Hand-over note after the visit to our largest dealer

The dealers hire out and sell party equipment. They want a photo booth that comes to the guests: a roaming robot in the shape of a serving figure, driven by radio by an attendant who stays with it. Head and arms need not move. We expect to sell 150 a year.

**It must carry**
- the dealers' photo printer (197 x 203 x 197 mm, 7 kg with paper, 102 x 152 mm prints)
- a 12.3 inch tablet (292 x 201 x 8.5 mm) on a VESA 100 mount
- a mirrorless camera with a 1/4-20 socket, its lens 1.25 to 1.6 m above the floor
- 2 kg on a tray

**Use**
- 0.7 m/s; up 5 degree ramps; stands braked on 10 degrees, facing any way
- stops within 0.3 m from full speed, on the level and down 5 degrees; emergency stop to ISO 13850
- crosses floor edges of 4 mm
- 6 hours a charge on 36 V, for which the dealers have chargers
- screen set by hand, at least 15 degrees back and 10 to each side; taps of 10 N must not shift it
- shoes and trolleys knock it low down: 200 N
- halls and damp marquees; wiped clean
- battery and printer come out without tools

**Size**
- within 700 x 700 mm in plan at any setting of the screen, turning in a 0.9 m circle
- under 1.8 m tall, to stand in a van
- at most 65 kg, for two people at a step

**Money**
Works cost about 4,500 euros without printer, tablet and camera. Tooling for the whole product at most 60,000 euros. Guests see it close up, so it needs a smooth white painted body without joints down the sides.

**Shop**
We have the usual machine, sheet-metal, welding, woodworking, printing and paint shops. Our suppliers cast, forge, extrude, spin and stamp metal, mould and form plastics and rubber in all the common ways, and build circuit boards.

**Design reasoning**

**A tall figure on a small base**

The plan limit and the lens height pull against each other, so I start with standing. I allow 54 kg for the machine and 2 kg for the tray: 549 N. I put the heavy things low. The battery stands on the bottom plate and the 7 kg printer on a deck 314 mm up. With the tray loaded I estimate the centre of mass at 0.46 m high and 14 mm ahead of the middle.

Driven wheels at the rear with castors in front would be simple. But with the axle 150 mm behind the middle, the hands, which reach 300 mm forward, would sweep a circle of almost 1 m. So the two driven wheels go on the middle line, 400 mm apart, and the machine turns about its own centre. Four castors, 180 mm fore and aft and 145 mm to each side, keep it level.

If the wheels were fixed rigidly among four castors, a hollow in the floor would lift them off. Each wheel therefore slides 16 mm up and down on two 12 mm rods, pressed by soft springs. Four springs at 21.5 N plus the wheels' own weight, about 75 N, give 160 N on the tyres. More would grip better but take load off the castors, which do the steadying. With the castors turned inward their contacts lie 130 mm out, so the uphill pair lifts at tan⁻¹(0.13 × (1 − 160/549) / 0.46), about 11 degrees.

**Driving and stopping**

Accelerating at 0.5 m/s² up 5 degrees takes 56 × (0.86 + 0.5) = 76 N, plus about 16 N of rolling drag. On a 70 mm radius that is 3.2 N m a wheel. I buy 36 V hub motors rated at 4 N m, 10 peak. Direct drive needs no reducer, and 0.7 m/s is only 95 rpm. The wheel's middle plane lies 45 mm outside the rods. Its 80 N makes 3.6 N m, which the two 57 mm ball bushes share at about 32 N each.

A stop that relies on motor current fails with the battery, so each motor has a spring-applied 5 N m brake. Together they give 10 / 0.07 = 143 N. At a friction of 0.8 the tyres pass 128 N, and 10 degrees asks 95 N. At the foot of a ramp the wheels droop and the springs relax by 30 N, which leaves 104 N. Two red knobs inside the rear door lift the brakes for pushing by hand.

**A body without side joints**

An injection tool for a lower body 855 mm tall would use up the tooling money. Thermoformed halves are cheap, but leave a joint down each side to fill on every machine. Glass-fibre laminate costs hours of lay-up a shell. Rotational moulding gives each shell in one closed piece from a modest tool. I use it for skirt, torso, arms and head, in polyamide with a 4 mm wall, then rout the openings and paint.

I reckon that polyamide grows 0.8 %; lasting damp can bring more. The skirt hangs from its waist and can grow 6.8 mm into a 9 mm gap at the hem, where radial slots slide on six aluminium pins. The torso hangs from its crown and grows 3 mm into a gap of 5.

**The skeleton carries the load**

Inside stands a welded column of 25 x 25 x 1.5 steel tube: two legs, a cross beam 550 mm up and two masts to the neck. The legs stand apart so that the printer fits between them. The legs are loaded most at their feet. Tray and screen give 16 N m and a 50 N push at the shoulders 44 N m. Half of that on a section modulus of 1,040 mm³ is 29 MPa. Under each leg lies a 40 x 6 mm foot plate with its bolts 200 mm apart. Beside the leg it takes up to 18 N m, or 73 MPa, a third of the yield of S235.

The tray could hang on outriggers from the waist, but they would show. The arms are there anyway, so they carry it. Steel brackets pass through windows in the torso straight to the masts, and the torso carries none of it. A white aluminium plate under the hands ties them together and holds the screen's post. A clear acrylic plate above takes the drinks. The post is aluminium tube, because a steel one would add 0.8 kg at chest height.

The screen hangs on a bent steel clevis, knuckle and cradle. It swivels 15 degrees each way and tilts from 10 forward to 20 back. Nylon washers give the friction. A 10 N tap at the edge of the window, 131 mm out, asks 1.3 N m of the swivel, which I mean to set at 1.5.

The camera goes in the head, on a bent aluminium bracket, with its lens at 1,421 mm looking through the visor. The same round lamp board lights both ears and both eyes.

**Processes for 150 a year**

Flat and bent parts are nearly all laser-cut, with no tools to pay for. Pins, pillars, neck tube and the lit rings of ears and eyes are turned. The two wheel carriers are milled, since they hold bush bores and the axle seat in one block. Door, surround and head cover are thermoformed ABS. Collar, neck band, the lit face ring and the yellow disc behind the stop button are printed.

**One door for the attendant**

The doorway in the back is 238 x 262 mm, for a printer 203 mm wide. One thumb screw frees the printer and two the battery, which lifts through a notch in the upper deck. A service panel on the beam faces the doorway with fuse, breaker, main board and sockets. Prints drop into a chute in the door. They leave about 420 mm above the floor, so the attendant has to stoop; that is the price of a low printer.

Leads rise between the masts. Three cables leave the waist, hang in a loop behind the tray and enter the back of the screen. The loop has about 90 mm more than the furthest pose needs. The stop button at the back of the waist cuts the coils of the drive contactor and the brakes, and leaves the tablet running. With the charger plugged in, the drive stays off.

**Order of building**

The chassis comes first, with wheels, decks and electronics; then column and service panel. Shims under the column match it to the skirt as moulded. Skirt, torso, arms, tray and screen, and head follow, from the bottom up. Plugs, battery and printer go in through the doorway, and the door goes on last. Work on wheels or driver means taking the shells off again from the top. I accept that for parts seldom touched.

**Against the brief**

- Plan: met, 582 mm wide and about 600 long with the screen turned and tilted fully back. Turning circle: met, under 0.8 m.
- Height: met, 1,602 mm. Lens: met, 1,421 mm.
- Mass: 54 kg estimated against 65; to be weighed.
- Speed and 5 degree ramp: met by calculation, 3.2 of 4 N m, and 92 N of grip against 128; a damp floor's 80 allows a steady climb at 64.
- Standing on 10 degrees: about 11 sideways, and 104 N of grip against 95 at a ramp's foot. Both margins are thin; to be tested. On a damp floor, at a friction of about 0.5, the tyres pass 80 N against 95, and at a ramp's foot only 0.5 × 130 = 65 N, a miss: the wheels need stronger springs, but only together with castors set further out.
- Stopping: 0.7² / (2 × 1.43) plus brake delay is 0.2 m down 5 degrees. At a damp floor's friction of about 0.5 it is over 0.4 m, a miss that the stronger springs must mend; to be tested.
- ISO 13850: the red button needs a yellow ground, so it stands on a yellow disc 50 mm across. Its performance level, at least c, must be worked out; the rest of the stop is to be tested.
- 4 mm edges on 50 mm castors: missed from a standstill, where the front pair asks about 230 × 0.65 = 150 N and the tyres pass 128. The stronger springs must make that up; to be tested.
- 6 hours: 720 Wh allows 120 W on average, of which main board and tablet can draw 61 + 40. The rest must be added up, and the pack enlarged if it falls short; to be tested. Whether the dealers' chargers give 42 V and can take our four-pin plug is to be asked.
- Tray: the acrylic carries 2 kg at about 4 MPa, perhaps 12 at the post's cut-out, where it breaks at 70, but sags some 5 mm and creeps further: it must be thicker. Plate met for strength; the moulded arms to be tested under load.
- Screen angles: met, 20 degrees back and 15 to each side. Taps: the tilt must hold 1.0 N m plus the screen's weight, still to be worked out; to be tested with the washers.
- Knocks: 200 N on one hem pin, 11 mm up, gives 14 MPa, against a yield of about 240. Pin met; shell to be tested.
- Damp: the hem's gap keeps 2.2 mm at 0.8 %, of which 20 degrees of warmth take 1.4 and a shim's half step 0.75: not shown. At the waist the torso grows 3 mm and may leave its mould about 1 mm too tall, so the gap there is 5 mm. Beside the arms it grows 1.1 mm and the arms may be set 2 mm inward, so that gap is 4 mm. Both fit at that growth, before heat. The ABS door frame doesn't grow with the skirt to which it is screwed. At its corner screws the two part by 0.008 × 190 = 1.5 mm, which countersunk heads would not allow, so button heads, flat underneath, lie sunk over radial slots with 1.7 mm of play. The growth must be measured on damp samples and the gaps widened to suit; they and the frame are to be tested.
- Wiping: paint and acrylic to be tested with the dealers' cleaners.
- Printer and battery without tools: met, with the door's key and thumb screws.
- Cost: neither works cost nor tooling is costed; both must be before release. Moulded shells, laser-cut sheet, standard tube and shared parts serve it.

The weak spot is balance. A steady push of about 40 N at the shoulders lifts two castors. With a full tray the hardest stop asks 128 × 0.46 = 59 N m, where about 57 hold the rear castors down, so they may lift for a moment. Normal braking is electrical and gentler, and the attendant must stay beside it. Among guests that isn't enough: the castors must move outward, as far as the 700 mm plan and the 0.9 m circle allow, with ballast on the bottom plate if a tipping test still asks for it. That costs a larger skirt and longer wheel travel.

For this, still to be worked out are how far out the castors can go, the spring force which that allows, and the skirt and wheel travel that follow from it. The model below has none of this yet, nor the thicker acrylic, and both must be made before release.

design.py (build123d, millimetres) builds the pieces and their assembly, and ends with product, the parts list, where each made piece names the folder of its shop programs. Part 1 of 4:

FILE: design.py
"""Roaming photo booth robot: a rigid figure on a two-wheel base, with a lit tablet, a camera and a printer.

x is forward, y the robot's left, z up; the origin lies on the floor under the middle of the base.
"""
import math
from bisect import bisect
from functools import cache
from itertools import accumulate, product as pairs

from build123d import *


# ---------------------------------------------------------------- outer skin
SHELL_WALL = 4
PLATE_TOP, WAIST_Z = 26, 890
# The skirt hangs from its waist and the torso from its crown; these gaps take the 0.8 % that each grows in damp air.
HEM_GAP, WAIST_GAP = 9, 5
HEM_Z, TORSO_Z = PLATE_TOP + HEM_GAP, WAIST_Z + WAIST_GAP
# z, back, front, half width, fullness of the back and of the front (2 is an ellipse)
SKIRT_ROWS = [
    (HEM_Z, -236, 236, 280, 3.1, 3.1), (37, -241, 241, 285, 3.1, 3.1), (43, -245, 245, 289, 3.1, 3.1),
    (56, -247, 248, 291, 3.1, 3.1), (100, -244, 245, 286, 3.1, 3.1), (165, -237, 236, 276, 3.1, 3.1),
    (250, -227, 219, 259, 3.1, 3.0), (420, -206, 186, 222, 3.0, 2.8), (620, -178, 140, 176, 2.8, 2.6),
    (765, -150, 98, 140, 2.6, 2.5), (845, -130, 73, 117, 2.5, 2.4), (880, -118, 63, 108, 2.5, 2.4),
    (887, -113, 60, 105, 2.5, 2.4), (WAIST_Z, -107, 54, 99, 2.5, 2.4)]
GROOVE_Z0, GROOVE_Z1, GROOVE_END, GROOVE_R, GROOVE_LIP = 167, 207, 80, 7, 9
GROOVE_FRONT, GROOVE_HALF = 185, 235  # the groove's back wall
TORSO_MID = -26  # where the torso is widest
TORSO_ROWS = [
    (TORSO_Z, -107, 55, 101, 2.5, 2.4), (898, -111, 60, 105, 2.5, 2.4), (906, -114, 63, 109, 2.5, 2.4),
    (930, -113, 64, 110, 2.5, 2.4), (958, -111, 63, 109, 2.5, 2.4), (968, -108, 63, 106, 2.6, 2.4),
    (976, -104, 66, 104, 2.7, 2.4), (1000, -102, 84, 110, 3.3, 2.4), (1035, -102, 108, 125, 4.6, 2.4),
    (1070, -101, 125, 139, 5, 2.4), (1105, -101, 131, 147, 5, 2.4), (1150, -101, 116, 151, 5, 2.4),
    (1192, -101, 82, 152, 5, 2.5), (1220, -100, 55, 151, 4.4, 2.7), (1236, -94, 41, 146, 3.4, 2.8),
    (1246, -89, 36, 125, 2.7, 2.6), (1253, -85, 33, 88, 2.3, 2.3), (1257, -81, 30, 66, 2.1, 2.1),
    (1261, -76, 24, 56, 2, 2), (1264, -70, 17, 49, 2, 2), (1265, -65, 12, 45, 2, 2)]
SHOULDER_Y, SHOULDER_GAP = 140, 4  # the arms' flats, and their clearance from the torso's
BACK_X, BACK_Z, BACK_W, BACK_H = -93, 1122, 204, 154  # the floor of the upper back panel's recess
BACK_FLARE, BACK_BROW = .6, .9  # the slope of its walls, and how much more at the middle of its arched upper wall
# a point on the back or underside (x, z), the point opposite it (x, z), middle y, half width
HAND_Y = 186
ARM_ROWS = [
    (-24, 1247, -10, 1247, 157, 6), (-38, 1244, 4, 1244, 157, 22), (-52, 1235, 17, 1235, 159, 35),
    (-62, 1220, 26, 1220, 162, 42), (-68, 1195, 32, 1195, 165, 45), (-68, 1150, 32, 1150, 169, 46),
    (-65, 1100, 30, 1100, 174, 44), (-61, 1050, 26, 1050, 180, 39), (-58, 1005, 22, 1008, 184, 38),
    (-56, 955, 21, 975, HAND_Y, 37), (-52, 915, 25, 959, HAND_Y, 37), (-37, 887, 32, 951, HAND_Y, 37),
    (-8, 874, 41, 946, HAND_Y, 37), (35, 874, 58, 942, HAND_Y, 36), (85, 880, 88, 939, HAND_Y, 35),
    (135, 886, 135, 937, HAND_Y, 34), (190, 886, 190, 937, HAND_Y, 35), (245, 887, 245, 937, HAND_Y, 37),
    (272, 892, 272, 936, HAND_Y, 33), (289, 901, 289, 932, HAND_Y, 24), (298, 910, 298, 926, HAND_Y, 12),
    (300, 915, 300, 922, HAND_Y, 5)]
# x, lowest z, highest z, half width, fullness below and above, height of the widest line
HEAD_ROWS = [
    (-156, 1458, 1472, 7, 2, 2, .5), (-154, 1438, 1495, 26, 2, 2, .5), (-148, 1414, 1521, 46, 2.1, 2.1, .5),
    (-138, 1393, 1541, 64, 2.2, 2.1, .49), (-120, 1367, 1559, 84, 2.3, 2.2, .48), (-98, 1345, 1573, 99, 2.4, 2.3, .47),
    (-70, 1330, 1583, 109, 2.5, 2.3, .46), (-38, 1325, 1588, 113, 2.6, 2.4, .45), (0, 1325, 1587, 115, 2.7, 2.4, .44),
    (26, 1329, 1582, 115, 2.8, 2.5, .43), (46, 1336, 1571, 109, 2.8, 2.5, .43), (66, 1347, 1547, 92, 2.7, 2.4, .43),
    (82, 1363, 1515, 69, 2.4, 2.2, .45), (94, 1386, 1474, 41, 2.1, 2.1, .48), (99, 1410, 1443, 16, 2, 2, .5),
    (100, 1420, 1432, 6, 2, 2, .5)]
CREST_AT, CREST_RADII = (-41, 0, 1545), (85, 57, 57)
CHIN_Z = 1329
VISOR_Z, VISOR_HALF, VISOR_UP, VISOR_DOWN, VISOR_T = 1438, 107, 131, 94, 3
FACE_RING_X, FACE_LEAN, FACE_SWEEP = 29, 3.5, (-60, 60)  # the seam behind the lit ring; at the chin it sweeps forward: from, radius
FACE_WALL, FACE_FLANGE_T, FACE_WINDOW = 5, 3, -25
# the face is screwed on from inside the head, on lugs that lie in line with the opening behind the cover
FACE_SCREWS, FACE_LUG, FACE_BOSS, FACE_INSERT = [(-36, 92), (36, 92), (-48, -32), (48, -32)], (20, 12), (12, 10), (5, 8)  # lug: width, root radius
FACE_WASHER = (10, 4, 1.5)  # rubber: it clings to its screw, beds on the moulding's uneven inside and lets the head grow
VISOR_GAP, VISOR_LAP, VISOR_GLUE = .5, 9, .2
SEAM_AT, SEAM_LEAN, COVER_T = (-117, 0, 1456), 5.5, 2.7
HATCHWAY = (136, 166, 55)  # the opening behind the head's cover: width, height, corner
COVER_PIVOT, COVER_SWING, COVER_HOOK = -104, 4, (24, 3)  # the cover tips about its lower rim until its hook catches
EAR_X, EAR_Z, EAR_D, EAR_Y = -41, 1458, 85, 98
EAR_SEAT_Y, EAR_HOLE = 103, 70  # the floor of each ear's moulded pocket, and the hole in it
EYE_Y, EYE_Z, EYE_D, PUPIL_D = 55, 1487, 32, 26
LENS_Z, LENS_D, LENS_X = 1421, 60, 102
HEAD_LOCK_Z = 1531
DOOR_AT, DOOR_LEAN, DOOR_T, DOOR_GAP = (-203, 0, 443), 7.5, 8, 1.5
SURROUND, DOOR = (292, 322, 30), (256, 282, 24)  # width, height, corner
SURROUND_EDGE = 3  # the radius of its outer edge
DOORWAY = (238, 262, 20)
SLOT_SIZE, SLOT_V, DOOR_LOCK_V = (150, 56, 4), -25, 109
CHUTE_T, CHUTE_LIP, CHUTE_CHEEK = 1.5, 12, 24  # out of the door's plane, and the height of its cheeks there
CHUTE_DEPTH, CHUTE_END, CHUTE_SHOULDER = 134, 25, (62, -2.8)  # inside the door
SURROUND_SCREWS = [(0, 152), (0, -152), (138, 0), (-138, 0), *pairs((-128, 128), (-141, 141))]
SONAR_Z, SONAR_Y, SONAR_D, SONAR_SCREW_Y = 232, 18, 22, 37
POWER_Z, STOP_Z, BUTTON_HOLE, LOCK_HOLE = 208, 946, 22.5, 16.5
STOP_DISC = (50, 2)  # the stop button's yellow ground: diameter, and thickness in its middle
HINGE_SCREW = (26, 7.2)
SURROUND_SINK, SURROUND_PLAY = (8.4, 3), .009  # sink: width, depth; play each way, for each mm from the door's middle, where the skirt grows .008
PAINT_T = .15  # filler and paint under the door's hinge and lock

# ---------------------------------------------------------------- chassis
PLATE_T, PLATE_HALF = 4, (239, 283)
HEM_OPENING, HEM_LUG, HEM_PIN, HEM_SLOT = (230, 274), 17, (12, 30, 3), (18, 12.5)  # pin: diameter, length, lead-in
HEM_PINS = [(-218, 0), (218, 0), *pairs((-70, 70), (-260, 260))]
AIR_INLET, AIR_INLET_Y = (140, 54, 12), 42
WHEEL_D, WHEEL_W, TRACK, AXLE_D, AXLE_FLAT = 140, 45, 400, 16, 6
WHEEL_TRAVEL = 16  # each way; the foot and the top of a 10 degree ramp ask 15.5
BRAKE_D, BRAKE_SPAN, BRAKE_DISC = 80, (25.5, 50), (35, 28, 31)  # from the wheel's middle plane; disc: radius, faces
RELEASE_REACH, RELEASE_T, RELEASE_SWING, RELEASE_STOP_V = 40, 3, 30, 28  # each brake's release lever, and the stop for its cable's sheath
PULL_AT, PULL_THREAD, PULL_BARREL, PULL_KNOB = (-138, 130), 10, 36, (28, 16, 12)  # the knobs just inside the doorway: diameter, rise, height
CARRIER, CARRIER_Y, CARRIER_Z, CAP_T, CAP_SCREW_X = (120, 30, 45), 155, 46, 8, 14
ROD_X, ROD_D, BUFFER_D, BUFFER_BORE, BUFFER_T = 45, 12, 33, 13, 4
BUSH_D, BUSH_L, BUSH_DEPTH = 21, 57, 42  # linear ball bush LM12LUU
GUIDE_D, GUIDE_FLANGE = 15.5, (23, 2)
SEAT_WASHER = (24, 13, 2.5)  # ISO 7089 M12: lies on the bush's steel sleeve, and keeps the spring and the guide off its seal
# 21.5 N each and 0.47 N/mm: with their own weight the tyres press with 160 N together, and with 130 N at the foot of a ramp.
SPRING_WIRE, SPRING_D, SPRING_COILS, SPRING_FREE = 1.4, 20, 13, 101.5
CASTOR_X, CASTOR_Y, CASTOR_D, CASTOR_TRAIL, CASTOR_H, CASTOR_PITCH, CASTOR_HOLE = 180, 145, 50, 15, 68, 38, 86
BRIDGE_T, BRIDGE_W, BRIDGE_SPAN, BRIDGE_FOOT, BRIDGE_TOE, BRIDGE_SCREW, BRIDGE_TURN = 3, 52, 88, 22, 13, (11, 58), 10
HEM_RELIEF = 42  # the radius about each castor's swivel that the hem's flange leaves free; its wheel sweeps 38 there
PACK, PACK_X, TRAY_T, STRAP_W, STRAP_FOOT = (76, 164, 200), -117, 1.5, 25, 22  # on edge, behind the printer
PILLAR_X, PILLAR_Y, PILLAR_D, PILLAR_H = 100, 135, 16, 140
DECK_T, DECK_HALF = 4, (170, 220)
WELL_X, WELL_W = -76, 220  # the notch in the upper deck through which the battery lifts out
MID_Z = PLATE_TOP + PILLAR_H + DECK_T  # the tops of the two decks
TOP_Z = MID_Z + PILLAR_H + DECK_T
GROMMET_D = 36
MID_GROMMETS, TOP_GROMMETS = [(0, 110), (0, -110)], [(-55, 182), (-55, -182)]

# ---------------------------------------------------------------- electrics on the decks
DRIVER_AT, DRIVER, DRIVER_SCREWS = (72, 0), (96, 132, 31), (30, 71)
CONVERTER, CONVERTER_SCREW = (64, 42, 24), 38
CONVERTER_AT = [(25, -190, 0), (25, 190, 0), (146, 0, 90)]  # 24, 15 and 12 V: x, y, turn
RAIL_AT, RAIL_LENGTH, RAIL_SCREW_IN = (-28, 36), 104, 8  # top-hat rail EN 60715, 35 x 7.5
TERMINALS_Y, RELAY_Y, MODULE_H = 15, 58, 48
FAN_AT, FAN_PITCH = (-30, -58), 50
PRINTER_X, PRINTER, PRINTER_FEET, PRINTER_MOUTH_Z = 26.5, (197, 203, 197), (70, 80), 426

# ---------------------------------------------------------------- service panel
# It faces the doorway from the column's beam. Places on it: to the right as seen from the door, and up from the beam's underside.
SERVICE, SERVICE_V, SERVICE_SCREW_U = (256, 122, 4), 31, 120
SERVICE_RAIL_AT, SERVICE_RAIL_LENGTH, BREAKER_U, FUSE_U = (82, 14), 60, 69, 95
RAIL_WASHER = (9, 4.3, .8)  # keeps the tips of the rail's screws off the beam
BOARD_AT, BOARD, BOARD_SCREWS, BOARD_LIFT = (-8, 28), (64, 110, 1.6), (27, 50), 10
HUB_AT, HUB, HUB_SCREW, RECEIVER_AT = (-92, 29), (90, 40, 22), 51, (-36, 77)
SOCKETS_U, SOCKETS_V = {"Charge": 38, "Tablet": -34, "Camera": -57}, -17  # GX12 with four pins, USB-C, GX12 with two pins
PRINTER_STRAP = (40, 19, 31)  # width, reach over the printer, height
PRINTER_SLOT = (11.5, 4.5)  # the strap reaches the printer with any number of shims under the column

# ---------------------------------------------------------------- column
COLUMN_X, TUBE, TUBE_WALL, FOOT, BEAM_Z, MAST_Y = -30, 25, 1.5, (230, 40, 6), 550, 34
WAIST_PLATE, WAIST_HOLE = (132, 168, 6), (76, 112, 12)
SHIM_T, SHIMS = 1.5, 2  # none to four under each foot set the waist plate to the skirt as moulded
WAIST_SCREWS = list(pairs((TORSO_MID - 24, TORSO_MID + 24), (-67, 67)))
WAIST_SPACER = (12, 6.4, 10)  # each clamps the skirt, and is a pin on which the torso slides
NECK_PLATE, NECK_Z, NECK_D, NECK_BORE, NECK_SCREW = (56, 102, 5), 1240, 50, 24, 13
CROWN_Y, CROWN_Z = 37, TORSO_ROWS[-1][0]
SHOULDER_Z, SHOULDER_H, SHOULDER_T, SHOULDER_PITCH, ARM_SCREW_X, ARM_PITCH = 1152, 90, 4, 40, (-26, -2), 64
SHOULDER_WINDOW_X, SHOULDER_WINDOW = -18, (64, 100, 8)  # each arm's bracket passes through it
ARM_NUT_HEAD = (13, 1.5)
SHOULDER_HOLE, SHOULDER_WASHER_T = 10, 3  # lets a bracket shift 2 each way, to set the hands to the tray
BACK_OPENING, MAGNET_AT, PANEL_T = (168, 122, 12), (93, 66), 1
MAGNET = (10, 2)
LOOM_HOLE_AT, LOOM_HOLE_D = (12, 930), 24  # where the screen's cables enter the waist: y, z
LOOM_CORES = [(4, -4, -3), (5, 0, 4), (4, 5, -3)]  # supply, USB and fill light: diameter, and place in the grommets that grip them

# ---------------------------------------------------------------- tray, post, bracket and screen
TRAY_X, TRAY, TRAY_Z, SLEEVE_H, SLEEVE_D, SLEEVE_X, SHELF_T = 190, (150, 430, 6), 884, 55, 12, (138, 238), 5
POST_X, POST, POST_WALL, POST_TOP, POST_FOOT_T, POST_SCREW_Y = 148, (30, 70), 2, 1289, 10, 20
POST_PLUGS, POST_PLUG_HOLE = (1174, 1205, 1236), 8  # in the post's back
BRACKET_T, BRACKET_Z, BRACKET_H, BRACKET_W, BRACKET_PITCH, SWIVEL_X, SWIVEL = 3, 1159, 65, 30, 22, 177, 15
KNUCKLE_X, KNUCKLE_W, KNUCKLE_LOBE = 185, 46, 7.5
PIVOT, TILT_RADIUS = (197, 0, 1178), 35
SCREEN_LEAN, TILT_FORWARD, TILT_BACK = 6, 16, 14
CRADLE_X, VESA, VESA_PLATE = 16, 100, 116  # VESA MIS-D, 100 x 100, M4
SCREEN_X, SCREEN_DROP, SCREEN, SCREEN_DEPTH, SCREEN_T, DIFFUSER_T = 22, 16, (422, 286, 30), 30, 2, 3
FACE, WINDOW, CAMERA_NOTCH = (346, 246, 8), (262, 175), (66, 11)
TABLET = (292, 201, 8.5)  # a 12.3 inch tablet
TABLET_SOCKETS, TABLET_PLUG, USB_C = (30, -15), (12, 20, 6.5), (6.5, 8.4, 2.6)  # supply and USB, in its right-hand edge
TABLET_KEY_U, TABLET_KEY = -36, (12, .8, 2.5)  # its power key, in its upper edge
PLUG_NOTCH_V, PLUG_NOTCH, DIFFUSER_SPIGOT = -7, (16, 92, 3), 2
DIFFUSER_PLAY = 1  # a side: 0.3 for the rim's bends and coat, 0.4 for what acrylic outgrows aluminium in 40 K, and a reserve
VENT, VENT_PITCH, VENT_LOW_V, VENT_HIGH_V = (28, 4), 8, -106, 52
SCREEN_PILLARS, SCREEN_PILLAR_D = (160, 75), 10
TABLET_BAR, TABLET_BAR_U, PAD_T = (15, 150), 100, 10  # the foam is squeezed by a quarter
HATCH_V, HATCH, HATCH_OPENING = 101, (110, 42, 8), (100, 32, 6)
HATCH_RISE = 6
SCREEN_CABLES_AT = (-46, -76)
BAND_D, BAND_H = 90, 22
BAND_SEAT_D, BAND_PLAY, NECK_PLAY = 47, .4, .5  # band and collar slip loosely over the neck, and lift off once the head is off
CROWN_WASHER, CROWN_HEAD, COLLAR_SOCKET = (12, 6.4, 1.6), 6, (15, 11.2, 5.5)  # socket: outside, bore, depth
COLLAR_AT, COLLAR_LEAN, COLLAR_H, COLLAR_FOOT, COLLAR_TOP = (-22, 0, 1262), 4, 37, (64, 63), (56, 48)
CAMERA_X, CAMERA, CAMERA_SHELF_Z = -5, (48, 116, 70), 1386
CAMERA_BRACKET = (-52, 18, 22, 3)  # back, front, half width, thickness
RING_BOARD_D, RING_LEDS_R, RING_PLUG_R = 38, 14.5, 8.5
EAR_RISE, EAR_BORE, EAR_DOME = 32, 56, (62, 13)
EYE_DEPTH, EYE_FLANGE, STEM_D = 9, (36, 4.5), 7
DOOR_LOCK_L, HEAD_LOCK_L, HATCH_LOCK_L = 13, 17.5, 8.5  # barrel lengths, which leave each cam 0.6 to 0.8 of play
# the main board's sockets, from its middle; the row at -24 lies lowest and takes the leads from the shells
PLUGS = {"supply": (24, -38), "relay": (24, -27), "right brake": (24, -15), "left brake": (24, 0), "driver": (24, 13), "fan": (24, 24), "radio": (24, 36),
         "charger": (16, 43), "stop": (-24, -34), "fill": (-24, -20), "rings": (-24, -6), "strip": (-24, 10), "sonar": (-24, 29)}


# ---------------------------------------------------------------- lofted bodies
def blend(rows):
    """A smooth curve through rows of numbers that never overshoots them, and how far along it each row lies."""
    steps = [max(math.dist(a[:2], b[:2]), math.dist(a[2:4], b[2:4]), abs(b[5] - a[5])) for a, b in zip(rows, rows[1:])]
    rates = [[(v - u) / h for u, v in zip(a, b)] for a, b, h in zip(rows, rows[1:], steps)]
    slopes = [rates[0]]
    for a, b, g, h in zip(rates, rates[1:], steps, steps[1:]):
        slopes.append([3 * (g + h) / ((2 * h + g) / p + (h + 2 * g) / q) if p * q > 0 else 0 for p, q in zip(a, b)])
    slopes.append(rates[-1])
    marks = [0, *accumulate(steps)]

    def row_at(s):
        k = min(max(bisect(marks, s) - 1, 0), len(steps) - 1)
        t, h = (s - marks[k]) / steps[k], steps[k]
        return [(1 + 2 * t) * (1 - t) ** 2 * a + t * (1 - t) ** 2 * h * p + t * t * (3 - 2 * t) * b + t * t * (t - 1) * h * q
                for a, b, p, q in zip(rows[k], rows[k + 1], slopes[k], slopes[k + 1])]
    return row_at, marks


def oval(turn, fullness):
    """The point of a unit superellipse at that turn."""
    c, s = math.cos(turn), math.sin(turn)
    r = (abs(c) ** fullness + abs(s) ** fullness) ** (-1 / fullness)
    return r * c, r * s


def skin_point(row, turn):
    ax, az, bx, bz, y, half, full_a, full_b, mid = row
    u, v = oval(turn, full_b if math.cos(turn) > 0 else full_a)
    share = mid + u * (1 - mid if u > 0 else mid)
    return Vector(ax + (bx - ax) * share, y + half * v, az + (bz - az) * share)


def lofted(rows, inset=0, pitch=45, seam=45, around=40):
    """A smooth solid through rows (ax, az, bx, bz, y, half width, fullness at a and at b, widest line), inset along its normals."""
    row_at, marks = blend(rows)
    stations = [marks[-1]]
    for a, b in zip(marks, marks[1:]):
        count = math.ceil((b - a) / pitch)
        stations[-1:-1] = [a + (b - a) * k / count for k in range(count)]
    sections = []
    for s in stations:
        row, before, after = row_at(s), row_at(s - 1), row_at(s + 1)
        centre, points = (skin_point(row, 0) + skin_point(row, math.pi)) / 2, []
        for k in range(around):
            turn = math.radians(seam + 360 * k / around)
            point = skin_point(row, turn)
            normal = (skin_point(after, turn) - skin_point(before, turn)).cross(skin_point(row, turn + .01) - skin_point(row, turn - .01)).normalized()
            points.append(point - normal * math.copysign(1, normal.dot(point - centre)) * inset)
        if s in (0, marks[-1]):  # the two end faces are flat
            way = Vector(row[3] - row[1], 0, row[0] - row[2]).normalized()
            level = sum(p.dot(way) for p in points) / around
            points = [p + way * (level - p.dot(way)) for p in points]
        ways = [(8 * (points[(k + 1) % around] - points[k - 1]) - points[(k + 2) % around] + points[k - 2]) / 12 for k in range(around)]
        quarter, knuckle = around // 4, 3 * (s == 0)  # slight knuckles in the first section keep the four quarters in step
        sections.append(Wire([Edge.make_spline([*points, points[0]][k:k + quarter + 1], [ways[k].rotate(Axis((0, 0, 0), ways[0].cross(ways[quarter])), knuckle), ways[(k + quarter) % around]],
                                               parameters=list(range(quarter + 1)), scale=False) for k in range(0, around, quarter)]))
    return Solid.make_loft(sections)


@cache
def skirt_skin(inset=0):
    return lofted([(back, z, front, z, 0, *rest, .5) for z, back, front, *rest in SKIRT_ROWS], inset, pitch=70, seam=45)


@cache
def torso_skin(inset=0):
    return lofted([(back, z, front, z, 0, *rest, (TORSO_MID - back) / (front - back)) for z, back, front, *rest in TORSO_ROWS], inset, pitch=16, around=48)


@cache
def arm_skin(inset=0):
    return lofted([(*row, 2.3, 2.3, .5) for row in ARM_ROWS], inset, pitch=30, around=24)


@cache
def head_skin(inset=0):
    return lofted([(x, low, x, high, 0, *rest) for x, low, high, *rest in HEAD_ROWS], inset, pitch=20, around=32)


def on_skin(skin, start, way, across=(0, 1, 0)):
    """The plane that touches a skin where a ray from outside meets it; its z points out."""
    point, normal = min(skin.find_intersection_points(Axis(start, way)), key=lambda hit: (hit[0] - Vector(start)).length)
    return Plane(point, x_dir=Vector(across) - normal * normal.dot(Vector(across)), z_dir=normal)


def seat(skin, plane, radius, pick=max):
    """The height over that plane at which a ring of that radius comes to lie on a curved skin."""
    ring = [plane.from_local_coords((radius * math.cos(k * math.pi / 4), radius * math.sin(k * math.pi / 4), 10)) for k in range(8)]
    return pick(plane.to_local_coords(on_skin(skin, p, -plane.z_dir, plane.x_dir).origin).Z for p in ring)


# ---------------------------------------------------------------- shared sketches and features
def cushion(half_x, half_y):
    """The plan of the base: four crowned sides and round corners."""
    with BuildSketch() as plan:
        for k, (x, y, r) in enumerate(((half_x - 1000, 0, 1000), (1000 - half_x, 0, 1000), (0, half_y - 700, 700), (0, 700 - half_y, 700))):
            with Locations(Location((x, y), 45)):
                Circle(r, mode=Mode.INTERSECT if k else Mode.ADD)
        fillet(plan.vertices(), half_y - 135)
    return plan.sketch


def rounded(width, height, corner):
    with BuildSketch() as outline:
        RectangleRounded(width, height, corner)
    return outline.sketch


def folded(points, t, r):
    """The section of a sheet t thick whose middle follows the points, bent with an inner radius r."""
    ways = [(Vector(b) - Vector(a)).normalized() for a, b in zip(points, points[1:])]
    lefts = [Vector(-w.Y, w.X) for w in ways]
    shifts = [lefts[0], *((a + b) / (1 + a.dot(b)) for a, b in zip(lefts, lefts[1:])), lefts[-1]]
    sides = {side: [Vector(p) + shift * side * t / 2 for p, shift in zip(points, shifts)] for side in (1, -1)}
    with BuildSketch() as section:
        Polygon(*sides[-1], *sides[1][::-1], align=None)
        for k, (a, b) in enumerate(zip(ways, ways[1:]), 1):
            for side in (1, -1):
                fillet(section.vertices().sort_by_distance(sides[side][k])[0], r if a.cross(b).Z * side > 0 else r + t)
    return section.sketch


def hat(span, height, foot, t, splay=0):
    """A top-hat section that stands on y = 0, over a room of that span and height."""
    x, toe = (span + t) / 2, span / 2 + splay + foot
    return folded([(-toe, t / 2), (-x - splay, t / 2), (-x, height + t / 2), (x, height + t / 2), (x + splay, t / 2), (toe, t / 2)], t, t)


def turned(*profile):
    """A solid of revolution about z through (radius, z) corners."""
    with BuildPart() as piece:
        with BuildSketch(Plane.XZ):
            Polygon(*profile, align=None)
        revolve(axis=Axis.Z)
    return piece.part


def bore(plane, d, depth, above=0):
    """A round cutter that goes down into a plane."""
    return Solid.make_cylinder(d / 2, depth + above, plane.offset(-depth))


def grid(xs, ys, z=0):
    return [(x, y, z) for x, y in pairs(xs, ys)]


def both(value):
    return -value, value


BASE = (Align.CENTER, Align.CENTER, Align.MIN)
TOP = (Align.CENTER, Align.CENTER, Align.MAX)


# ---------------------------------------------------------------- the figure
DOOR_PLANE = Plane(DOOR_AT, x_dir=(0, -1, 0), z_dir=Vector(-1, 0, 0).rotate(Axis.Y, DOOR_LEAN))
SEAM_PLANE = Plane(SEAM_AT, x_dir=(0, -1, 0), z_dir=Vector(-1, 0, 0).rotate(Axis.Y, -SEAM_LEAN))
HATCHWAY_PLANE = Plane(SEAM_PLANE.offset(-SHELL_WALL).origin, x_dir=(0, -1, 0), z_dir=(-1, 0, 0))
VISOR_PLANE = Plane((0, 0, VISOR_Z), x_dir=(0, 1, 0), z_dir=(1, 0, 0))
FACE_PLANE = Plane((FACE_RING_X, 0, VISOR_Z), x_dir=(0, 1, 0), z_dir=Vector(1, 0, 0).rotate(Axis.Y, -FACE_LEAN))
RIVET_NUT_HOLE = {4: 6, 5: 7, 6: 9}


def door_spot(u, v, inset=-DOOR_T):
    return on_skin(skirt_skin(inset), DOOR_PLANE.from_local_coords((u, v, 40)), -DOOR_PLANE.z_dir, (0, -1, 0))


@cache
def spots():
    """Planes on the curved skins, where fittings sit."""
    sonar = on_skin(skirt_skin(), (300, 0, SONAR_Z), (-1, 0, 0))
    return {
        "surround": [door_spot(u, v) for u, v in SURROUND_SCREWS],
        "door lock": door_spot(0, DOOR_LOCK_V).offset(PAINT_T),
        "hinge": door_spot(0, -(DOOR[1] + DOOR_GAP) / 2).offset(PAINT_T),
        "sonar": sonar,
        "power": on_skin(skirt_skin(), (-300, 0, POWER_Z), (1, 0, 0)),
        "stop": on_skin(torso_skin(), (-300, 0, STOP_Z), (1, 0, 0)),
        "loom": on_skin(torso_skin(), (300, *LOOM_HOLE_AT), (-1, 0, 0)),
        "head lock": on_skin(head_skin(), (-300, 0, HEAD_LOCK_Z), (1, 0, 0), (0, -1, 0)),
        "eyes": [on_skin(head_skin(), (300, y, EYE_Z), (-1, 0, 0)) for y in both(EYE_Y)],
    }


def beside(plane, u, v=0):
    return plane.shift_origin(plane.from_local_coords((u, v, 0)))


def hinge_screws(side):
    """The hinge's two screws in the door (1) or in the surround (-1)."""
    return [beside(spots()["hinge"], u, HINGE_SCREW[1] * side) for u in both(HINGE_SCREW[0])]


STRIP_LEAD = Plane((GROOVE_FRONT - 2, 70, 190), z_dir=(1, 0, 0))


def groove(grow):
    with BuildPart() as cutter:
        with BuildSketch(Plane.XY.offset(GROOVE_Z0 - grow)):
            with Locations((GROOVE_END - grow, 0)):
                Rectangle(250, 700, align=(Align.MIN, Align.CENTER))
            add(cushion(GROOVE_FRONT - grow, GROOVE_HALF - grow), mode=Mode.SUBTRACT)
        extrude(amount=GROOVE_Z1 - GROOVE_Z0 + 2 * grow)
        fillet([e for e in cutter.edges() if e.center().X < 300 and abs(e.center().Y) < 340], GROOVE_R + grow)
    return cutter.part


@cache
def skirt_body(inset=0):
    """The closed moulding, or with an inset the room in it."""
    with BuildPart() as body:
        add(skirt_skin(inset))
        if inset:
            split(bisect_by=Plane.XY.offset(HEM_Z + inset))
            split(bisect_by=Plane.XY.offset(WAIST_Z - inset), keep=Keep.BOTTOM)
        add(groove(inset), mode=Mode.SUBTRACT)
        fillet(body.edges(Select.NEW), GROOVE_LIP - inset)
    return body.part


def radial(points):
    return [Location((x, y), math.degrees(math.atan2(y, x))) for x, y in points]


HEM_LUGS = radial(HEM_PINS)
CASTORS = list(pairs(both(CASTOR_X), both(CASTOR_Y)))


def hem_opening():
    with BuildSketch() as opening:
        add(cushion(*HEM_OPENING))
        with Locations(CASTORS):
            Circle(HEM_RELIEF)
        with Locations(HEM_LUGS):
            Circle(HEM_LUG, mode=Mode.SUBTRACT)
        fillet([v for v in opening.vertices() if any(abs(math.dist((v.X, v.Y), s) - HEM_LUG) < .01 for s in HEM_PINS)], 12)
    return opening.sketch


def hem_slots():
    """They centre the hem on its pins, and let it grow down and outward."""
    with BuildSketch() as slots, Locations(HEM_LUGS):
        SlotOverall(*HEM_SLOT)
    return slots.sketch


def skirt_holes():
    """Plane, diameter and depth of each drilled hole."""
    spot = spots()
    return [*((Plane((x, y, WAIST_Z)), 7, 8) for x, y in WAIST_SCREWS),
            *((p.offset(-DOOR_T), RIVET_NUT_HOLE[4], 8) for p in spot["surround"]),
            *((beside(spot["sonar"], y), SONAR_D + .5, 12) for y in both(SONAR_Y)),
            *((beside(spot["sonar"], y), 3.4, 8) for y in both(SONAR_SCREW_Y)),
            (spot["power"], BUTTON_HOLE, 13), (STRIP_LEAD, 6, 8)]


def make_skirt():
    with BuildPart() as skirt:
        add(skirt_body())
        add(skirt_body(SHELL_WALL), mode=Mode.SUBTRACT)
        for cut in (hem_opening(), hem_slots()):
            extrude(cut.moved(Pos(Z=HEM_Z - 2)), amount=SHELL_WALL + 4, dir=(0, 0, 1), mode=Mode.SUBTRACT)
        extrude(rounded(*WAIST_HOLE).moved(Pos(COLUMN_X, 0, WAIST_Z - 8)), amount=10, mode=Mode.SUBTRACT)
        with BuildSketch(Plane((-260, 0, DOOR_AT[2]), x_dir=(0, 1, 0), z_dir=(1, 0, 0))):
            RectangleRounded(*DOORWAY)
        extrude(amount=130, mode=Mode.SUBTRACT)
        add([bore(*hole, above=2) for hole in skirt_holes()], mode=Mode.SUBTRACT)
    return skirt.part


def door_blank(outline):
    """A sheet formed to the back of the skirt and trimmed to an outline, on the door's plane."""
    with BuildPart() as sheet:
        extrude(outline.moved(Pos(Z=-70)), amount=90, dir=(0, 0, 1))
        add(DOOR_PLANE.to_local_coords(skirt_skin(-DOOR_T)), mode=Mode.INTERSECT)
        add(DOOR_PLANE.to_local_coords(skirt_skin()), mode=Mode.SUBTRACT)
    return sheet.part


def within(frame, plane):
    return Plane(frame.location.inverse() * plane.location)


def surround_slots():
    """Radial, so that the skirt can grow behind the surround; the screws' button heads lie sunk in them."""
    slots = []
    for (u, v), plane in zip(SURROUND_SCREWS, spots()["surround"]):
        with BuildPart() as slot:
            for d, depth in ((4.5, 11), SURROUND_SINK):
                with BuildSketch(Plane.XY.offset(-depth)):
                    SlotOverall(d + 2 * SURROUND_PLAY * math.hypot(u, v), d, rotation=math.degrees(math.atan2(v, u)))
                extrude(amount=depth + 1)
        slots.append(slot.part.moved(within(DOOR_PLANE, plane).location))
    return slots


def make_door_surround():
    with BuildPart() as surround:
        add(door_blank(rounded(*SURROUND)))
        front = max((f for f in surround.faces() if f.area > SURROUND[0] * SURROUND[1] / 2), key=lambda f: f.center().Z)
        fillet(front.edges(), SURROUND_EDGE)
        with BuildSketch(Plane.XY.offset(-70)):
            RectangleRounded(DOOR[0] + 2 * DOOR_GAP, DOOR[1] + 2 * DOOR_GAP, DOOR[2] + DOOR_GAP)
        extrude(amount=90, mode=Mode.SUBTRACT)
        add(surround_slots(), mode=Mode.SUBTRACT)
        add([bore(within(DOOR_PLANE, p), 1.7, 10, 2) for p in hinge_screws(-1)], mode=Mode.SUBTRACT)
    return surround.part


def door_holes():
    return [(within(DOOR_PLANE, spots()["door lock"]), LOCK_HOLE, 15), *((within(DOOR_PLANE, p), 1.7, 10) for p in hinge_screws(1))]


def make_door():
    with BuildPart() as door:
        add(door_blank(rounded(*DOOR)))
        with BuildSketch(Plane.XY.offset(-70)), Locations((0, SLOT_V)):
            RectangleRounded(*SLOT_SIZE)  # prints of 102 x 152 leave here, narrow edge first
        extrude(amount=90, mode=Mode.SUBTRACT)
        add([bore(*hole, above=2) for hole in door_holes()], mode=Mode.SUBTRACT)
    return door.part


SLOT_FLOOR = SLOT_V - SLOT_SIZE[1] / 2


def make_print_chute():
    """A tray bonded in the slot. It reaches in under the printer's mouth and leans that way, so that prints lie against its end."""
    t, (width, height, corner), (shoulder, door_back) = CHUTE_T, SLOT_SIZE, CHUTE_SHOULDER
    u, v, end, in_slot = (width - t) / 2 - .3, SLOT_FLOOR + t / 2, 3 * t - CHUTE_DEPTH, height - corner + 1
    with BuildPart() as chute:
        with BuildSketch(Plane.XY.offset(end)):
            add(folded([(-u, SLOT_FLOOR + shoulder), (-u, v), (u, v), (u, SLOT_FLOOR + shoulder)], t, 2 * t))
        extrude(amount=CHUTE_LIP - end)
        with BuildSketch(Plane.YZ) as cheek, Locations((SLOT_FLOOR, 0)):
            Polygon((-1, CHUTE_LIP), (CHUTE_CHEEK / 2, CHUTE_LIP), (CHUTE_CHEEK, DOOR_T / 2), (in_slot, DOOR_T / 2), (in_slot, door_back),
                    (shoulder, door_back), (shoulder, door_back - 10), (CHUTE_END, end), (-1, end), align=None)
            fillet(cheek.vertices().sort_by_distance((SLOT_FLOOR + CHUTE_CHEEK / 2, CHUTE_LIP))[0], 8)
        extrude(amount=width, both=True, mode=Mode.INTERSECT)
        with BuildSketch(Plane.YZ):
            add(folded([(v, end + 10), (v, t / 2 - CHUTE_DEPTH), (SLOT_FLOOR + CHUTE_END, t / 2 - CHUTE_DEPTH)], t, t))
        extrude(amount=u - 4 * t, both=True)
    return chute.part


BACK_PLANE = Plane((BACK_X, 0, BACK_Z), x_dir=(0, -1, 0), z_dir=(-1, 0, 0))


def back_recess(grow):
    with BuildPart() as cutter:
        for rise in (0, 24):
            spread = BACK_FLARE * rise + (math.hypot(1, BACK_FLARE) - BACK_FLARE) * grow
            u, v = BACK_W / 2 + spread, BACK_H / 2 + spread
            with BuildSketch(BACK_PLANE.offset(rise - grow)) as section:
                with BuildLine():
                    Polyline((-u, v), (-u, -v), (u, -v), (u, v))
                    if rise:
                        ThreePointArc((u, v), (0, v + BACK_BROW * rise), (-u, v))
                    else:
                        Line((u, v), (-u, v))
                make_face()
                fillet(section.vertices(), 4 + spread)
        loft(ruled=True)
    return cutter.part


@cache
def torso_body(inset=0):
    with BuildPart() as body:
        add(torso_skin(inset))
        if inset:
            split(bisect_by=Plane.XY.offset(TORSO_Z + inset))
            split(bisect_by=Plane.XY.offset(CROWN_Z - inset), keep=Keep.BOTTOM)
        with Locations((0, 0, 1100)):
            Box(400, 2 * (SHOULDER_Y - SHOULDER_GAP - inset), 600, mode=Mode.INTERSECT)
        add(back_recess(inset), mode=Mode.SUBTRACT)
    return body.part


def arm_screws(side, y=SHOULDER_Y):
    return [Plane((x, side * y, SHOULDER_Z + dz), z_dir=(0, side, 0)) for x, dz in pairs(ARM_SCREW_X, both(ARM_PITCH / 2))]


def magnet_seats():
    return [beside(BACK_PLANE, u, v) for u, v in pairs(both(MAGNET_AT[0]), both(MAGNET_AT[1]))]


CROWN_SCREWS = [(COLUMN_X, y) for y in both(CROWN_Y)]


def torso_holes():
    return [*((Plane((x, y, TORSO_Z), z_dir=(0, 0, -1)), WAIST_SPACER[0] + 1, 9) for x, y in WAIST_SCREWS), *((Plane((x, y, CROWN_Z)), 7, 8) for x, y in CROWN_SCREWS),
            (spots()["stop"], BUTTON_HOLE, 13), (spots()["loom"], LOOM_HOLE_D, 13)]


def make_torso():
    with BuildPart() as torso:
        add(torso_body())
        add(torso_body(SHELL_WALL), mode=Mode.SUBTRACT)
        extrude(rounded(*WAIST_HOLE).moved(Pos(COLUMN_X, 0, TORSO_Z - 2)), amount=10, mode=Mode.SUBTRACT)
        with BuildSketch(BACK_PLANE.offset(2)):
            RectangleRounded(*BACK_OPENING)
        extrude(amount=-10, mode=Mode.SUBTRACT)
        with BuildSketch(Plane.XZ), Locations((SHOULDER_WINDOW_X, SHOULDER_Z)):
            RectangleRounded(*SHOULDER_WINDOW)
        extrude(amount=SHOULDER_Y, both=True, mode=Mode.SUBTRACT)
        with Locations((COLUMN_X, 0, CROWN_Z)):
            Cylinder(NECK_D / 2 + 1, 30, mode=Mode.SUBTRACT)
        add([bore(plane, MAGNET[0] + .2, MAGNET[1], 1) for plane in magnet_seats()], mode=Mode.SUBTRACT)
        add([bore(*hole, above=2) for hole in torso_holes()], mode=Mode.SUBTRACT)
    return torso.part


def make_stop_disc():
    """The stop button's yellow ground. Its back follows the waist, and its front is flat."""
    with BuildPart() as disc:
        add(ring(STOP_DISC[0], BUTTON_HOLE, STOP_DISC[1] + 8, -8))
        add(spots()["stop"].to_local_coords(torso_skin()), mode=Mode.SUBTRACT)
    return disc.part


def make_back_panel():
    """Held by four magnets; it comes off with a suction cup."""
    with BuildPart() as panel:
        with BuildSketch():
            RectangleRounded(BACK_W - 1, BACK_H - 1, 4)
        extrude(amount=PANEL_T)
    return panel.part


@cache
def arm_body(inset=0):
    with BuildPart() as body:
        add(arm_skin(inset))
        split(bisect_by=Plane((0, SHOULDER_Y + inset, 0), z_dir=(0, 1, 0)))
    return body.part


def arm_holes(side):
    return [*((Plane(p.origin, z_dir=-p.z_dir), RIVET_NUT_HOLE[6], 9) for p in arm_screws(side)),
            *((Plane((x, side * HAND_Y, TRAY_Z + SLEEVE_H)), SLEEVE_D + .1, SLEEVE_H + 5) for x in SLEEVE_X)]


@cache
def make_left_arm():
    with BuildPart() as arm:
        add(arm_body())
        add(arm_body(SHELL_WALL), mode=Mode.SUBTRACT)
        add([bore(*hole, above=2) for hole in arm_holes(1)], mode=Mode.SUBTRACT)
    return arm.part


def make_right_arm():
    with BuildPart() as arm:
        add(make_left_arm())
        mirror(about=Plane.XZ, mode=Mode.REPLACE)
    return arm.part


def crest(inset):
    with BuildPart() as ball:
        with BuildSketch():
            Ellipse(CREST_RADII[0] - inset, CREST_RADII[1] - inset)
            split(bisect_by=Plane.XZ)
        revolve(axis=Axis.X)
    return ball.part.moved(Location(CREST_AT, (90, 0, 0)))


def before_face(rise):
    """All that lies more than so far in front of the head's flange, on the face's plane."""
    start, radius = FACE_SWEEP
    with BuildPart() as room:
        with BuildSketch(Plane.YZ):
            with Locations((start, radius)):
                Circle(radius - rise)
            with Locations((start, rise)):
                Rectangle(260, 130, align=(Align.MIN, Align.MIN))
        extrude(amount=150, both=True)
    return room.part


def ear_seats():
    return [Plane((EAR_X, side * EAR_SEAT_Y, EAR_Z), z_dir=(0, side, 0)) for side in (1, -1)]


def ear_pocket(grow):
    with BuildPart() as pocket:
        with BuildSketch(Plane.XY.offset(-grow)):
            Circle(EAR_D / 2 + .5 + grow)
        extrude(amount=30, taper=-2)
        fillet(pocket.edges().sort_by(Axis.Z)[0], 1 + grow)
    return pocket.part


@cache
def head_body(inset=0):
    with BuildPart() as body:
        add(head_skin(inset))
        face = before_face(-inset).moved(FACE_PLANE.location)
        for cutter in (face, *(ear_pocket(inset).moved(plane.location) for plane in ear_seats())):
            add(cutter, mode=Mode.SUBTRACT)
            if inset:
                fillet(body.edges(Select.NEW), 1.5)  # the melt rounds the corners inside
        add(crest(inset).cut(face))
        split(bisect_by=SEAM_PLANE.offset(-inset), keep=Keep.BOTTOM)
        split(bisect_by=Plane.XY.offset(CHIN_Z + inset))
    return body.part


def visor_outline(grow=0):
    with BuildSketch() as outline:
        with BuildLine():
            for high, fullness in ((VISOR_UP, 2.45), (-VISOR_DOWN, 2.85)):
                ring, way = [oval(k * math.pi / 12, fullness) for k in range(13)], math.copysign(1, high)
                Spline([(u * (VISOR_HALF + grow), v * (high + grow * way)) for u, v in ring], tangents=[(0, way), (0, -way)], tangent_scalars=(1, 1))
        make_face()
    return outline.sketch


def neck_screws(z):
    return grid((COLUMN_X - NECK_SCREW, COLUMN_X + NECK_SCREW), both(NECK_SCREW), z)


def face_screws():
    return [beside(FACE_PLANE, u, v) for u, v in FACE_SCREWS]


def face_window():
    width, root = FACE_LUG
    with BuildSketch() as window:
        add(visor_outline(FACE_WINDOW))
        with Locations(FACE_SCREWS):
            Circle(width / 2, mode=Mode.SUBTRACT)
        with Locations(radial(FACE_SCREWS[2:])):  # the lower two reach further in
            Rectangle(50, width, align=(Align.MIN, Align.CENTER), mode=Mode.SUBTRACT)
        rim = visor_outline(FACE_WINDOW).wire()
        fillet([v for v in window.vertices() if rim.distance_to(v) < .01 and min(abs(v.X), abs(v.Y)) > 1], root)
    return window.sketch


def head_holes():
    return [(Plane((COLUMN_X, 0, CHIN_Z), z_dir=(0, 0, -1)), NECK_BORE, 13), *((Plane(p, z_dir=(0, 0, -1)), 5.5, 8) for p in neck_screws(CHIN_Z)),
            *((p, 5.5, 8) for p in face_screws()), *((p, EAR_HOLE, 28) for p in ear_seats())]


def make_head():
    with BuildPart() as head:
        add(head_body())
        add(head_body(SHELL_WALL), mode=Mode.SUBTRACT)
        with BuildSketch(FACE_PLANE.offset(-SHELL_WALL - 2)):
            add(face_window())
        extrude(amount=SHELL_WALL + 6, dir=FACE_PLANE.z_dir, mode=Mode.SUBTRACT)
        with BuildSketch(HATCHWAY_PLANE):
            RectangleRounded(*HATCHWAY)
        extrude(amount=16, both=True, mode=Mode.SUBTRACT)
        add([bore(*hole, above=2) for hole in head_holes()], mode=Mode.SUBTRACT)
    return head.part


def face_prism(grow, start=0, plane=Plane.XY):
    with BuildPart() as prism:
        extrude(visor_outline(grow).moved(plane.offset(start).location), amount=70, dir=plane.z_dir)
    return prism.part


def make_face_ring():
    """The lit band round the visor, which lies in its rebate. It pilots in the head's window and comes off with visor, eyes and lamps as one."""
    skin, visor = (lambda inset: FACE_PLANE.to_local_coords(head_skin(inset))), within(FACE_PLANE, VISOR_PLANE)
    with BuildPart() as hollow:
        add(skin(FACE_WALL))
        add(before_face(FACE_FLANGE_T), mode=Mode.INTERSECT)
    with BuildPart() as rebate:
        add(face_prism(VISOR_GAP, 20, visor))
        add(skin(VISOR_T + VISOR_GLUE), mode=Mode.SUBTRACT)
    with BuildPart() as band:
        add(skin(0))
        add(before_face(0), mode=Mode.INTERSECT)
        add(rebate.part, mode=Mode.SUBTRACT)
        add(hollow.part, mode=Mode.SUBTRACT)
        add(face_prism(-VISOR_LAP, 16), mode=Mode.SUBTRACT)
        with BuildSketch(Plane.XY.offset(-3)):
            add(visor_outline(FACE_WINDOW - .6))
            with Locations(radial(FACE_SCREWS)):
                SlotCenterPoint((25, 0), (0, 0), FACE_LUG[0] + 3 * FACE_LUG[1] + 4, mode=Mode.SUBTRACT)  # clear of the head's lugs
        extrude(amount=5, dir=(0, 0, 1))
        add(face_prism(FACE_WINDOW - 3, -5), mode=Mode.SUBTRACT)
        with BuildSketch():
            with Locations(radial(FACE_SCREWS)):
                SlotCenterPoint((25, 0), (0, 0), FACE_BOSS[0])
            add(visor_outline(FACE_WINDOW + 7), mode=Mode.INTERSECT)
            with Locations(FACE_SCREWS):
                Circle(FACE_INSERT[0] / 2, mode=Mode.SUBTRACT)
        extrude(amount=FACE_BOSS[1], dir=(0, 0, 1))
    return band.part


def make_visor():
    with BuildPart() as visor:
        extrude(visor_outline().moved(Pos(Z=25)), amount=90, dir=(0, 0, 1))
        add(VISOR_PLANE.to_local_coords(head_skin()), mode=Mode.INTERSECT)
        add(VISOR_PLANE.to_local_coords(head_skin(VISOR_T)), mode=Mode.SUBTRACT)
        add(bore(Plane((0, LENS_Z - VISOR_Z, 110)), LENS_D + 2, 40), mode=Mode.SUBTRACT)
        add([bore(within(VISOR_PLANE, eye), EYE_D + .2, 10, 2) for eye in spots()["eyes"]], mode=Mode.SUBTRACT)
    return visor.part


def make_head_cover():
    with BuildPart() as cover:
        add(SEAM_PLANE.to_local_coords(head_skin()))
        add(SEAM_PLANE.to_local_coords(head_skin(COVER_T)), mode=Mode.SUBTRACT)
        split(bisect_by=Plane.XY.offset(.3))
        add(bore(within(SEAM_PLANE, spots()["head lock"]), LOCK_HOLE, 10, 2), mode=Mode.SUBTRACT)
    return cover.part

def make_cover_spigot():
    """Locates the cover in the head's opening and hooks behind its lower edge; open at the top for the lock"""
    width, height, corner = HATCHWAY
    with BuildPart() as spigot:
        with BuildSketch(Plane.XY.offset(-8)):
            RectangleRounded(width - .6, height - .6, corner - .3)
            inner = RectangleRounded(width - 5.6, height - 5.6, corner - 2.8, mode=Mode.SUBTRACT).wire()
            with Locations((0, height / 2)):
                Rectangle(84, 60, mode=Mode.SUBTRACT)
        extrude(amount=50)
        add(SEAM_PLANE.to_local_coords(head_skin(COVER_T + .1)), mode=Mode.INTERSECT)
        fillet([e for e in spigot.edges() if min((e @ 0).Z, (e @ 1).Z) > 0 and inner.distance_to((e.center().X, e.center().Y)) < .1], .6)
        play = (-COVER_PIVOT - height / 2) * math.tan(math.radians(COVER_SWING)) + .15
        with BuildSketch(Plane.XY.offset(-8)), Locations((0, .3 - height / 2 - COVER_HOOK[1])):
            RectangleRounded(COVER_HOOK[0], COVER_HOOK[1] + 2, 1, align=(Align.CENTER, Align.MIN))
        extrude(amount=8 - SHELL_WALL - play)
    return spigot.part


COLLAR_FRAME = Location(COLLAR_AT, (0, COLLAR_LEAN, 0))


def make_collar():
    """Its two sockets sit on the heads of the crown screws, which carry it and keep it from turning."""
    upright, (socket_d, socket_bore, socket_depth) = COLLAR_FRAME.inverse(), COLLAR_SOCKET
    with BuildPart() as collar:
        for wall, mode in ((0, Mode.ADD), (1.6, Mode.SUBTRACT)):
            for z, x, (a, b) in ((0, 0, COLLAR_FOOT), (COLLAR_H - wall, 1, COLLAR_TOP)):
                with BuildSketch(Plane.XY.offset(z)), Locations((x, 0)):
                    Ellipse(a - wall, b - wall)
            loft(mode=mode)
        with Locations(upright * Pos(COLUMN_X, 0, COLLAR_AT[2] + 20)):
            Cylinder(NECK_D / 2 + 1.9, 30, align=BASE)
            Cylinder((NECK_D + NECK_PLAY) / 2, 30, align=BASE, mode=Mode.SUBTRACT)
        with Locations([upright * Pos(x, y, CROWN_Z + CROWN_WASHER[2] + CROWN_HEAD - socket_depth) for x, y in CROWN_SCREWS]):
            Cylinder(socket_d / 2, COLLAR_H, align=BASE)
            Cylinder(socket_bore / 2, socket_depth, align=BASE, mode=Mode.SUBTRACT)
        split(bisect_by=Plane.XY.offset(COLLAR_H), keep=Keep.BOTTOM)
    return collar.part


# ---------------------------------------------------------------- neck, ears and eyes
NECK_LENGTH, BAND_SEAT = CHIN_Z - NECK_Z - NECK_PLATE[2], BAND_H + BAND_PLAY
TAPPED_DEPTH = {3: 7.5, 4: 12, 5: 14, 6: 16, 8: 20}


def blind_thread(plane, size, depth):
    """A tapped hole with the drill's run-out and point below it."""
    pitch = {3: .5, 4: .7, 5: .8, 6: 1, 8: 1.25}[size]
    core, floor = round(size - pitch + .01, 1) / 2, depth + 3 * pitch
    return turned((0, 0), (0, -floor - .6 * core), (core, -floor), (core, -depth), (size / 2, -depth), (size / 2, 0)).moved(plane.location)


def make_neck_tube():
    with BuildPart() as tube:
        Cylinder(NECK_D / 2, NECK_LENGTH - BAND_SEAT, align=BASE)
        Cylinder(BAND_SEAT_D / 2, NECK_LENGTH, align=BASE)  # the band lies on this step, under the head
        chamfer([tube.edges().filter_by(GeomType.CIRCLE).sort_by(Axis.Z)[k] for k in (0, -1)], 1)
        Hole(NECK_BORE / 2)
        for z, way in ((0, -1), (NECK_LENGTH, 1)):
            add([blind_thread(Plane(p, z_dir=(0, 0, way)), 5, TAPPED_DEPTH[5]) for p in grid(both(NECK_SCREW), both(NECK_SCREW), z)], mode=Mode.SUBTRACT)
    return tube.part


def make_neck_band():
    with BuildPart() as band:
        with BuildSketch():
            Circle(BAND_D / 2)
            Circle((BAND_SEAT_D + NECK_PLAY) / 2, mode=Mode.SUBTRACT)
        extrude(amount=BAND_H)
        with BuildSketch(Plane.XY.offset(1.6)):
            Circle(BAND_D / 2 - 1.8)
            Circle((BAND_SEAT_D + NECK_PLAY) / 2 + 1.8, mode=Mode.SUBTRACT)
        extrude(amount=BAND_H, mode=Mode.SUBTRACT)
    return band.part


EAR_SHOULDER = 18  # from the ring's inner face to where it starts to taper
EAR_SEAT, EAR_RING_SPIGOT = EAR_SEAT_Y - EAR_Y, EAR_HOLE - .6  # the face that is bonded to the pocket's floor


def make_ear_ring():
    spigot = EAR_RING_SPIGOT / 2
    with BuildPart() as ring:
        with BuildSketch(Plane.XZ):
            Polygon((EAR_BORE / 2, 0), (spigot - 1, 0), (spigot, 1), (spigot, EAR_SEAT), (EAR_D / 2 - 1, EAR_SEAT), (EAR_D / 2, EAR_SEAT + 1),
                    (EAR_D / 2, EAR_SHOULDER), (EAR_D / 2 - 3, EAR_RISE - 7), (EAR_DOME[0] / 2 + 1, EAR_RISE), (EAR_BORE / 2, EAR_RISE), align=None)
        revolve(axis=Axis.Z)
    return ring.part


EAR_SPIGOT, EAR_STEM = 4, 14


def make_ear_dome():
    r, rise = EAR_DOME[0] / 2, EAR_DOME[1]
    with BuildPart() as dome:
        with BuildSketch(Plane.XZ):
            with BuildLine():
                Polyline((0, rise), (0, -EAR_STEM), (STEM_D / 2, -EAR_STEM), (STEM_D / 2, -EAR_SPIGOT), (EAR_BORE / 2 - .1, -EAR_SPIGOT), (EAR_BORE / 2 - .1, 0), (r, 0), (r, 1))
                TangentArc((0, rise), (r, 1), tangent=(1, 0))
            make_face()
        revolve(axis=Axis.Z)
        add(blind_thread(Plane((0, 0, -EAR_STEM), z_dir=(0, 0, -1)), 3, TAPPED_DEPTH[3]), mode=Mode.SUBTRACT)
    return dome.part


def make_eye_ring():
    """Goes in from behind the visor, up to its flange; the pupil lies on the ledge in its bore."""
    r, (flange_d, flange_z), hole = EYE_D / 2, EYE_FLANGE, PUPIL_D / 2
    with BuildPart() as ring:
        with BuildSketch(Plane.XZ):
            Polygon((hole, 0), (r - .3, 0), (r, -.3), (r, -flange_z), (flange_d / 2, -flange_z), (flange_d / 2, -EYE_DEPTH),
                    (hole - 1, -EYE_DEPTH), (hole - 1, 1 - EYE_DEPTH), (hole, 1 - EYE_DEPTH), align=None)
        revolve(axis=Axis.Z)
    return ring.part


EYE_STEM = EYE_DEPTH + 10  # sets the lamps back, so that their light blends


def make_pupil():
    with BuildPart() as pupil:
        Cylinder(PUPIL_D / 2 - .05, EYE_DEPTH - 1, align=TOP)
        Cylinder(STEM_D / 2, EYE_STEM, align=TOP)
        add(blind_thread(Plane((0, 0, -EYE_STEM), z_dir=(0, 0, -1)), 3, TAPPED_DEPTH[3]), mode=Mode.SUBTRACT)
    return pupil.part


def make_ring_board():
    """Twelve lamps in a ring; the same board lights each ear and each eye."""
    with BuildPart() as board:
        Cylinder(RING_BOARD_D / 2, BOARD[2], align=BASE)
        Hole(1.6)
    return board.part


CAMERA_RISE = CAMERA_SHELF_Z - CHIN_Z - SHELL_WALL


def make_camera_bracket():
    back, front, half, t = CAMERA_BRACKET
    with BuildPart() as bracket:
        with BuildSketch(Plane.YZ.offset(back)):
            add(folded([(-half, t / 2), (half + 2 * t, t / 2), (half + 2 * t, CAMERA_RISE - t / 2), (-half, CAMERA_RISE - t / 2)], t, t))
        extrude(amount=front - back)
        with BuildSketch():
            with Locations(neck_screws(0)):
                Circle(2.75)
            with Locations((COLUMN_X, 0)):
                Circle(NECK_BORE / 2)
        extrude(amount=t, mode=Mode.SUBTRACT)
        with BuildSketch(Plane.XY.offset(CAMERA_RISE)):
            with Locations(neck_screws(0)):
                Circle(5)  # the key reaches the neck's screws through these
            with Locations((CAMERA_X, 0)):
                SlotOverall(14, 6.8)  # for the 1/4-20 UNC tripod screw
        extrude(amount=-t, mode=Mode.SUBTRACT)
    return bracket.part


# ---------------------------------------------------------------- chassis
BRIDGES = [Location((x, y), math.copysign(BRIDGE_TURN, x * y)) for x, y in CASTORS]
RODS = list(pairs(both(ROD_X), both(CARRIER_Y)))
PILLARS = list(pairs(both(PILLAR_X), both(PILLAR_Y)))
BRIDGE_HOLES = list(pairs(both(BRIDGE_SCREW[0]), both(BRIDGE_SCREW[1])))
CASTOR_HOLES = list(pairs(both(CASTOR_PITCH / 2), both(CASTOR_PITCH / 2)))
STRAP_SCREW = 14  # from the side of what a strap holds
PACK_SCREWS = [(0, y) for y in both(PACK[1] / 2 + STRAP_SCREW)]  # from the battery's middle
PACK_THREADS = [(PACK_X + x, y) for x, y in PACK_SCREWS]
BRIDGE_SCREWS = [tuple((bridge * Pos(u, v)).position)[:2] for bridge in BRIDGES for u, v in BRIDGE_HOLES]
PLATE_THREADS = BRIDGE_SCREWS + PACK_THREADS


def make_bottom_plate():
    with BuildPart() as plate:
        with BuildSketch():
            add(cushion(*PLATE_HALF))
            with Locations(CASTORS):
                Circle(CASTOR_HOLE / 2, mode=Mode.SUBTRACT)
            with Locations([(0, y) for y in both(TRACK / 2)]):
                RectangleRounded(WHEEL_D - 6, WHEEL_W + 10, 6, mode=Mode.SUBTRACT)
            with Locations([(0, y) for y in both(TRACK / 2 + BRAKE_SPAN[0])]):
                RectangleRounded(BRAKE_D - 14, 2 * (BRAKE_SPAN[1] - BRAKE_SPAN[0] + 4), 6, mode=Mode.SUBTRACT)
            with Locations([(0, y) for y in both(AIR_INLET_Y)]):
                RectangleRounded(*AIR_INLET, mode=Mode.SUBTRACT)
            for holes, d in ((HEM_PINS + RODS, 6.6), (PILLARS, 9), (PLATE_THREADS, 4)):
                with Locations(holes):
                    Circle(d / 2, mode=Mode.SUBTRACT)
        extrude(amount=PLATE_T)
    return plate.part


def make_hem_pin():
    d, length, lead = HEM_PIN
    with BuildPart() as pin:
        Cylinder(d / 2, length, align=BASE)
        chamfer(pin.edges().sort_by(Axis.Z)[-1], lead)
        add(blind_thread(Plane((0, 0, 0), z_dir=(0, 0, -1)), 6, TAPPED_DEPTH[6]), mode=Mode.SUBTRACT)
    return pin.part


def make_castor_bridge():
    with BuildPart() as bridge:
        with BuildSketch(Plane.YZ):
            add(hat(BRIDGE_SPAN, CASTOR_H - PLATE_TOP, BRIDGE_FOOT, BRIDGE_T))
        extrude(amount=BRIDGE_W / 2, both=True)
        fillet([e for e in bridge.edges().filter_by(Axis.Z) if abs(e.center().Y) > BRIDGE_SPAN / 2 + BRIDGE_FOOT - 1], BRIDGE_TOE)  # the hem passes them
        with Locations(BRIDGE_HOLES):
            Hole(2.25)
        with Locations(CASTOR_HOLES):
            Hole(2.75)
    return bridge.part


AXLE_UP = WHEEL_D / 2 - CARRIER_Z  # the axle's height in its carrier
CAP = (2 * CAP_SCREW_X + 22, CARRIER[1])
NOTCH_W, NOTCH_Z = CAP[0] + 10, AXLE_UP + AXLE_FLAT - .5
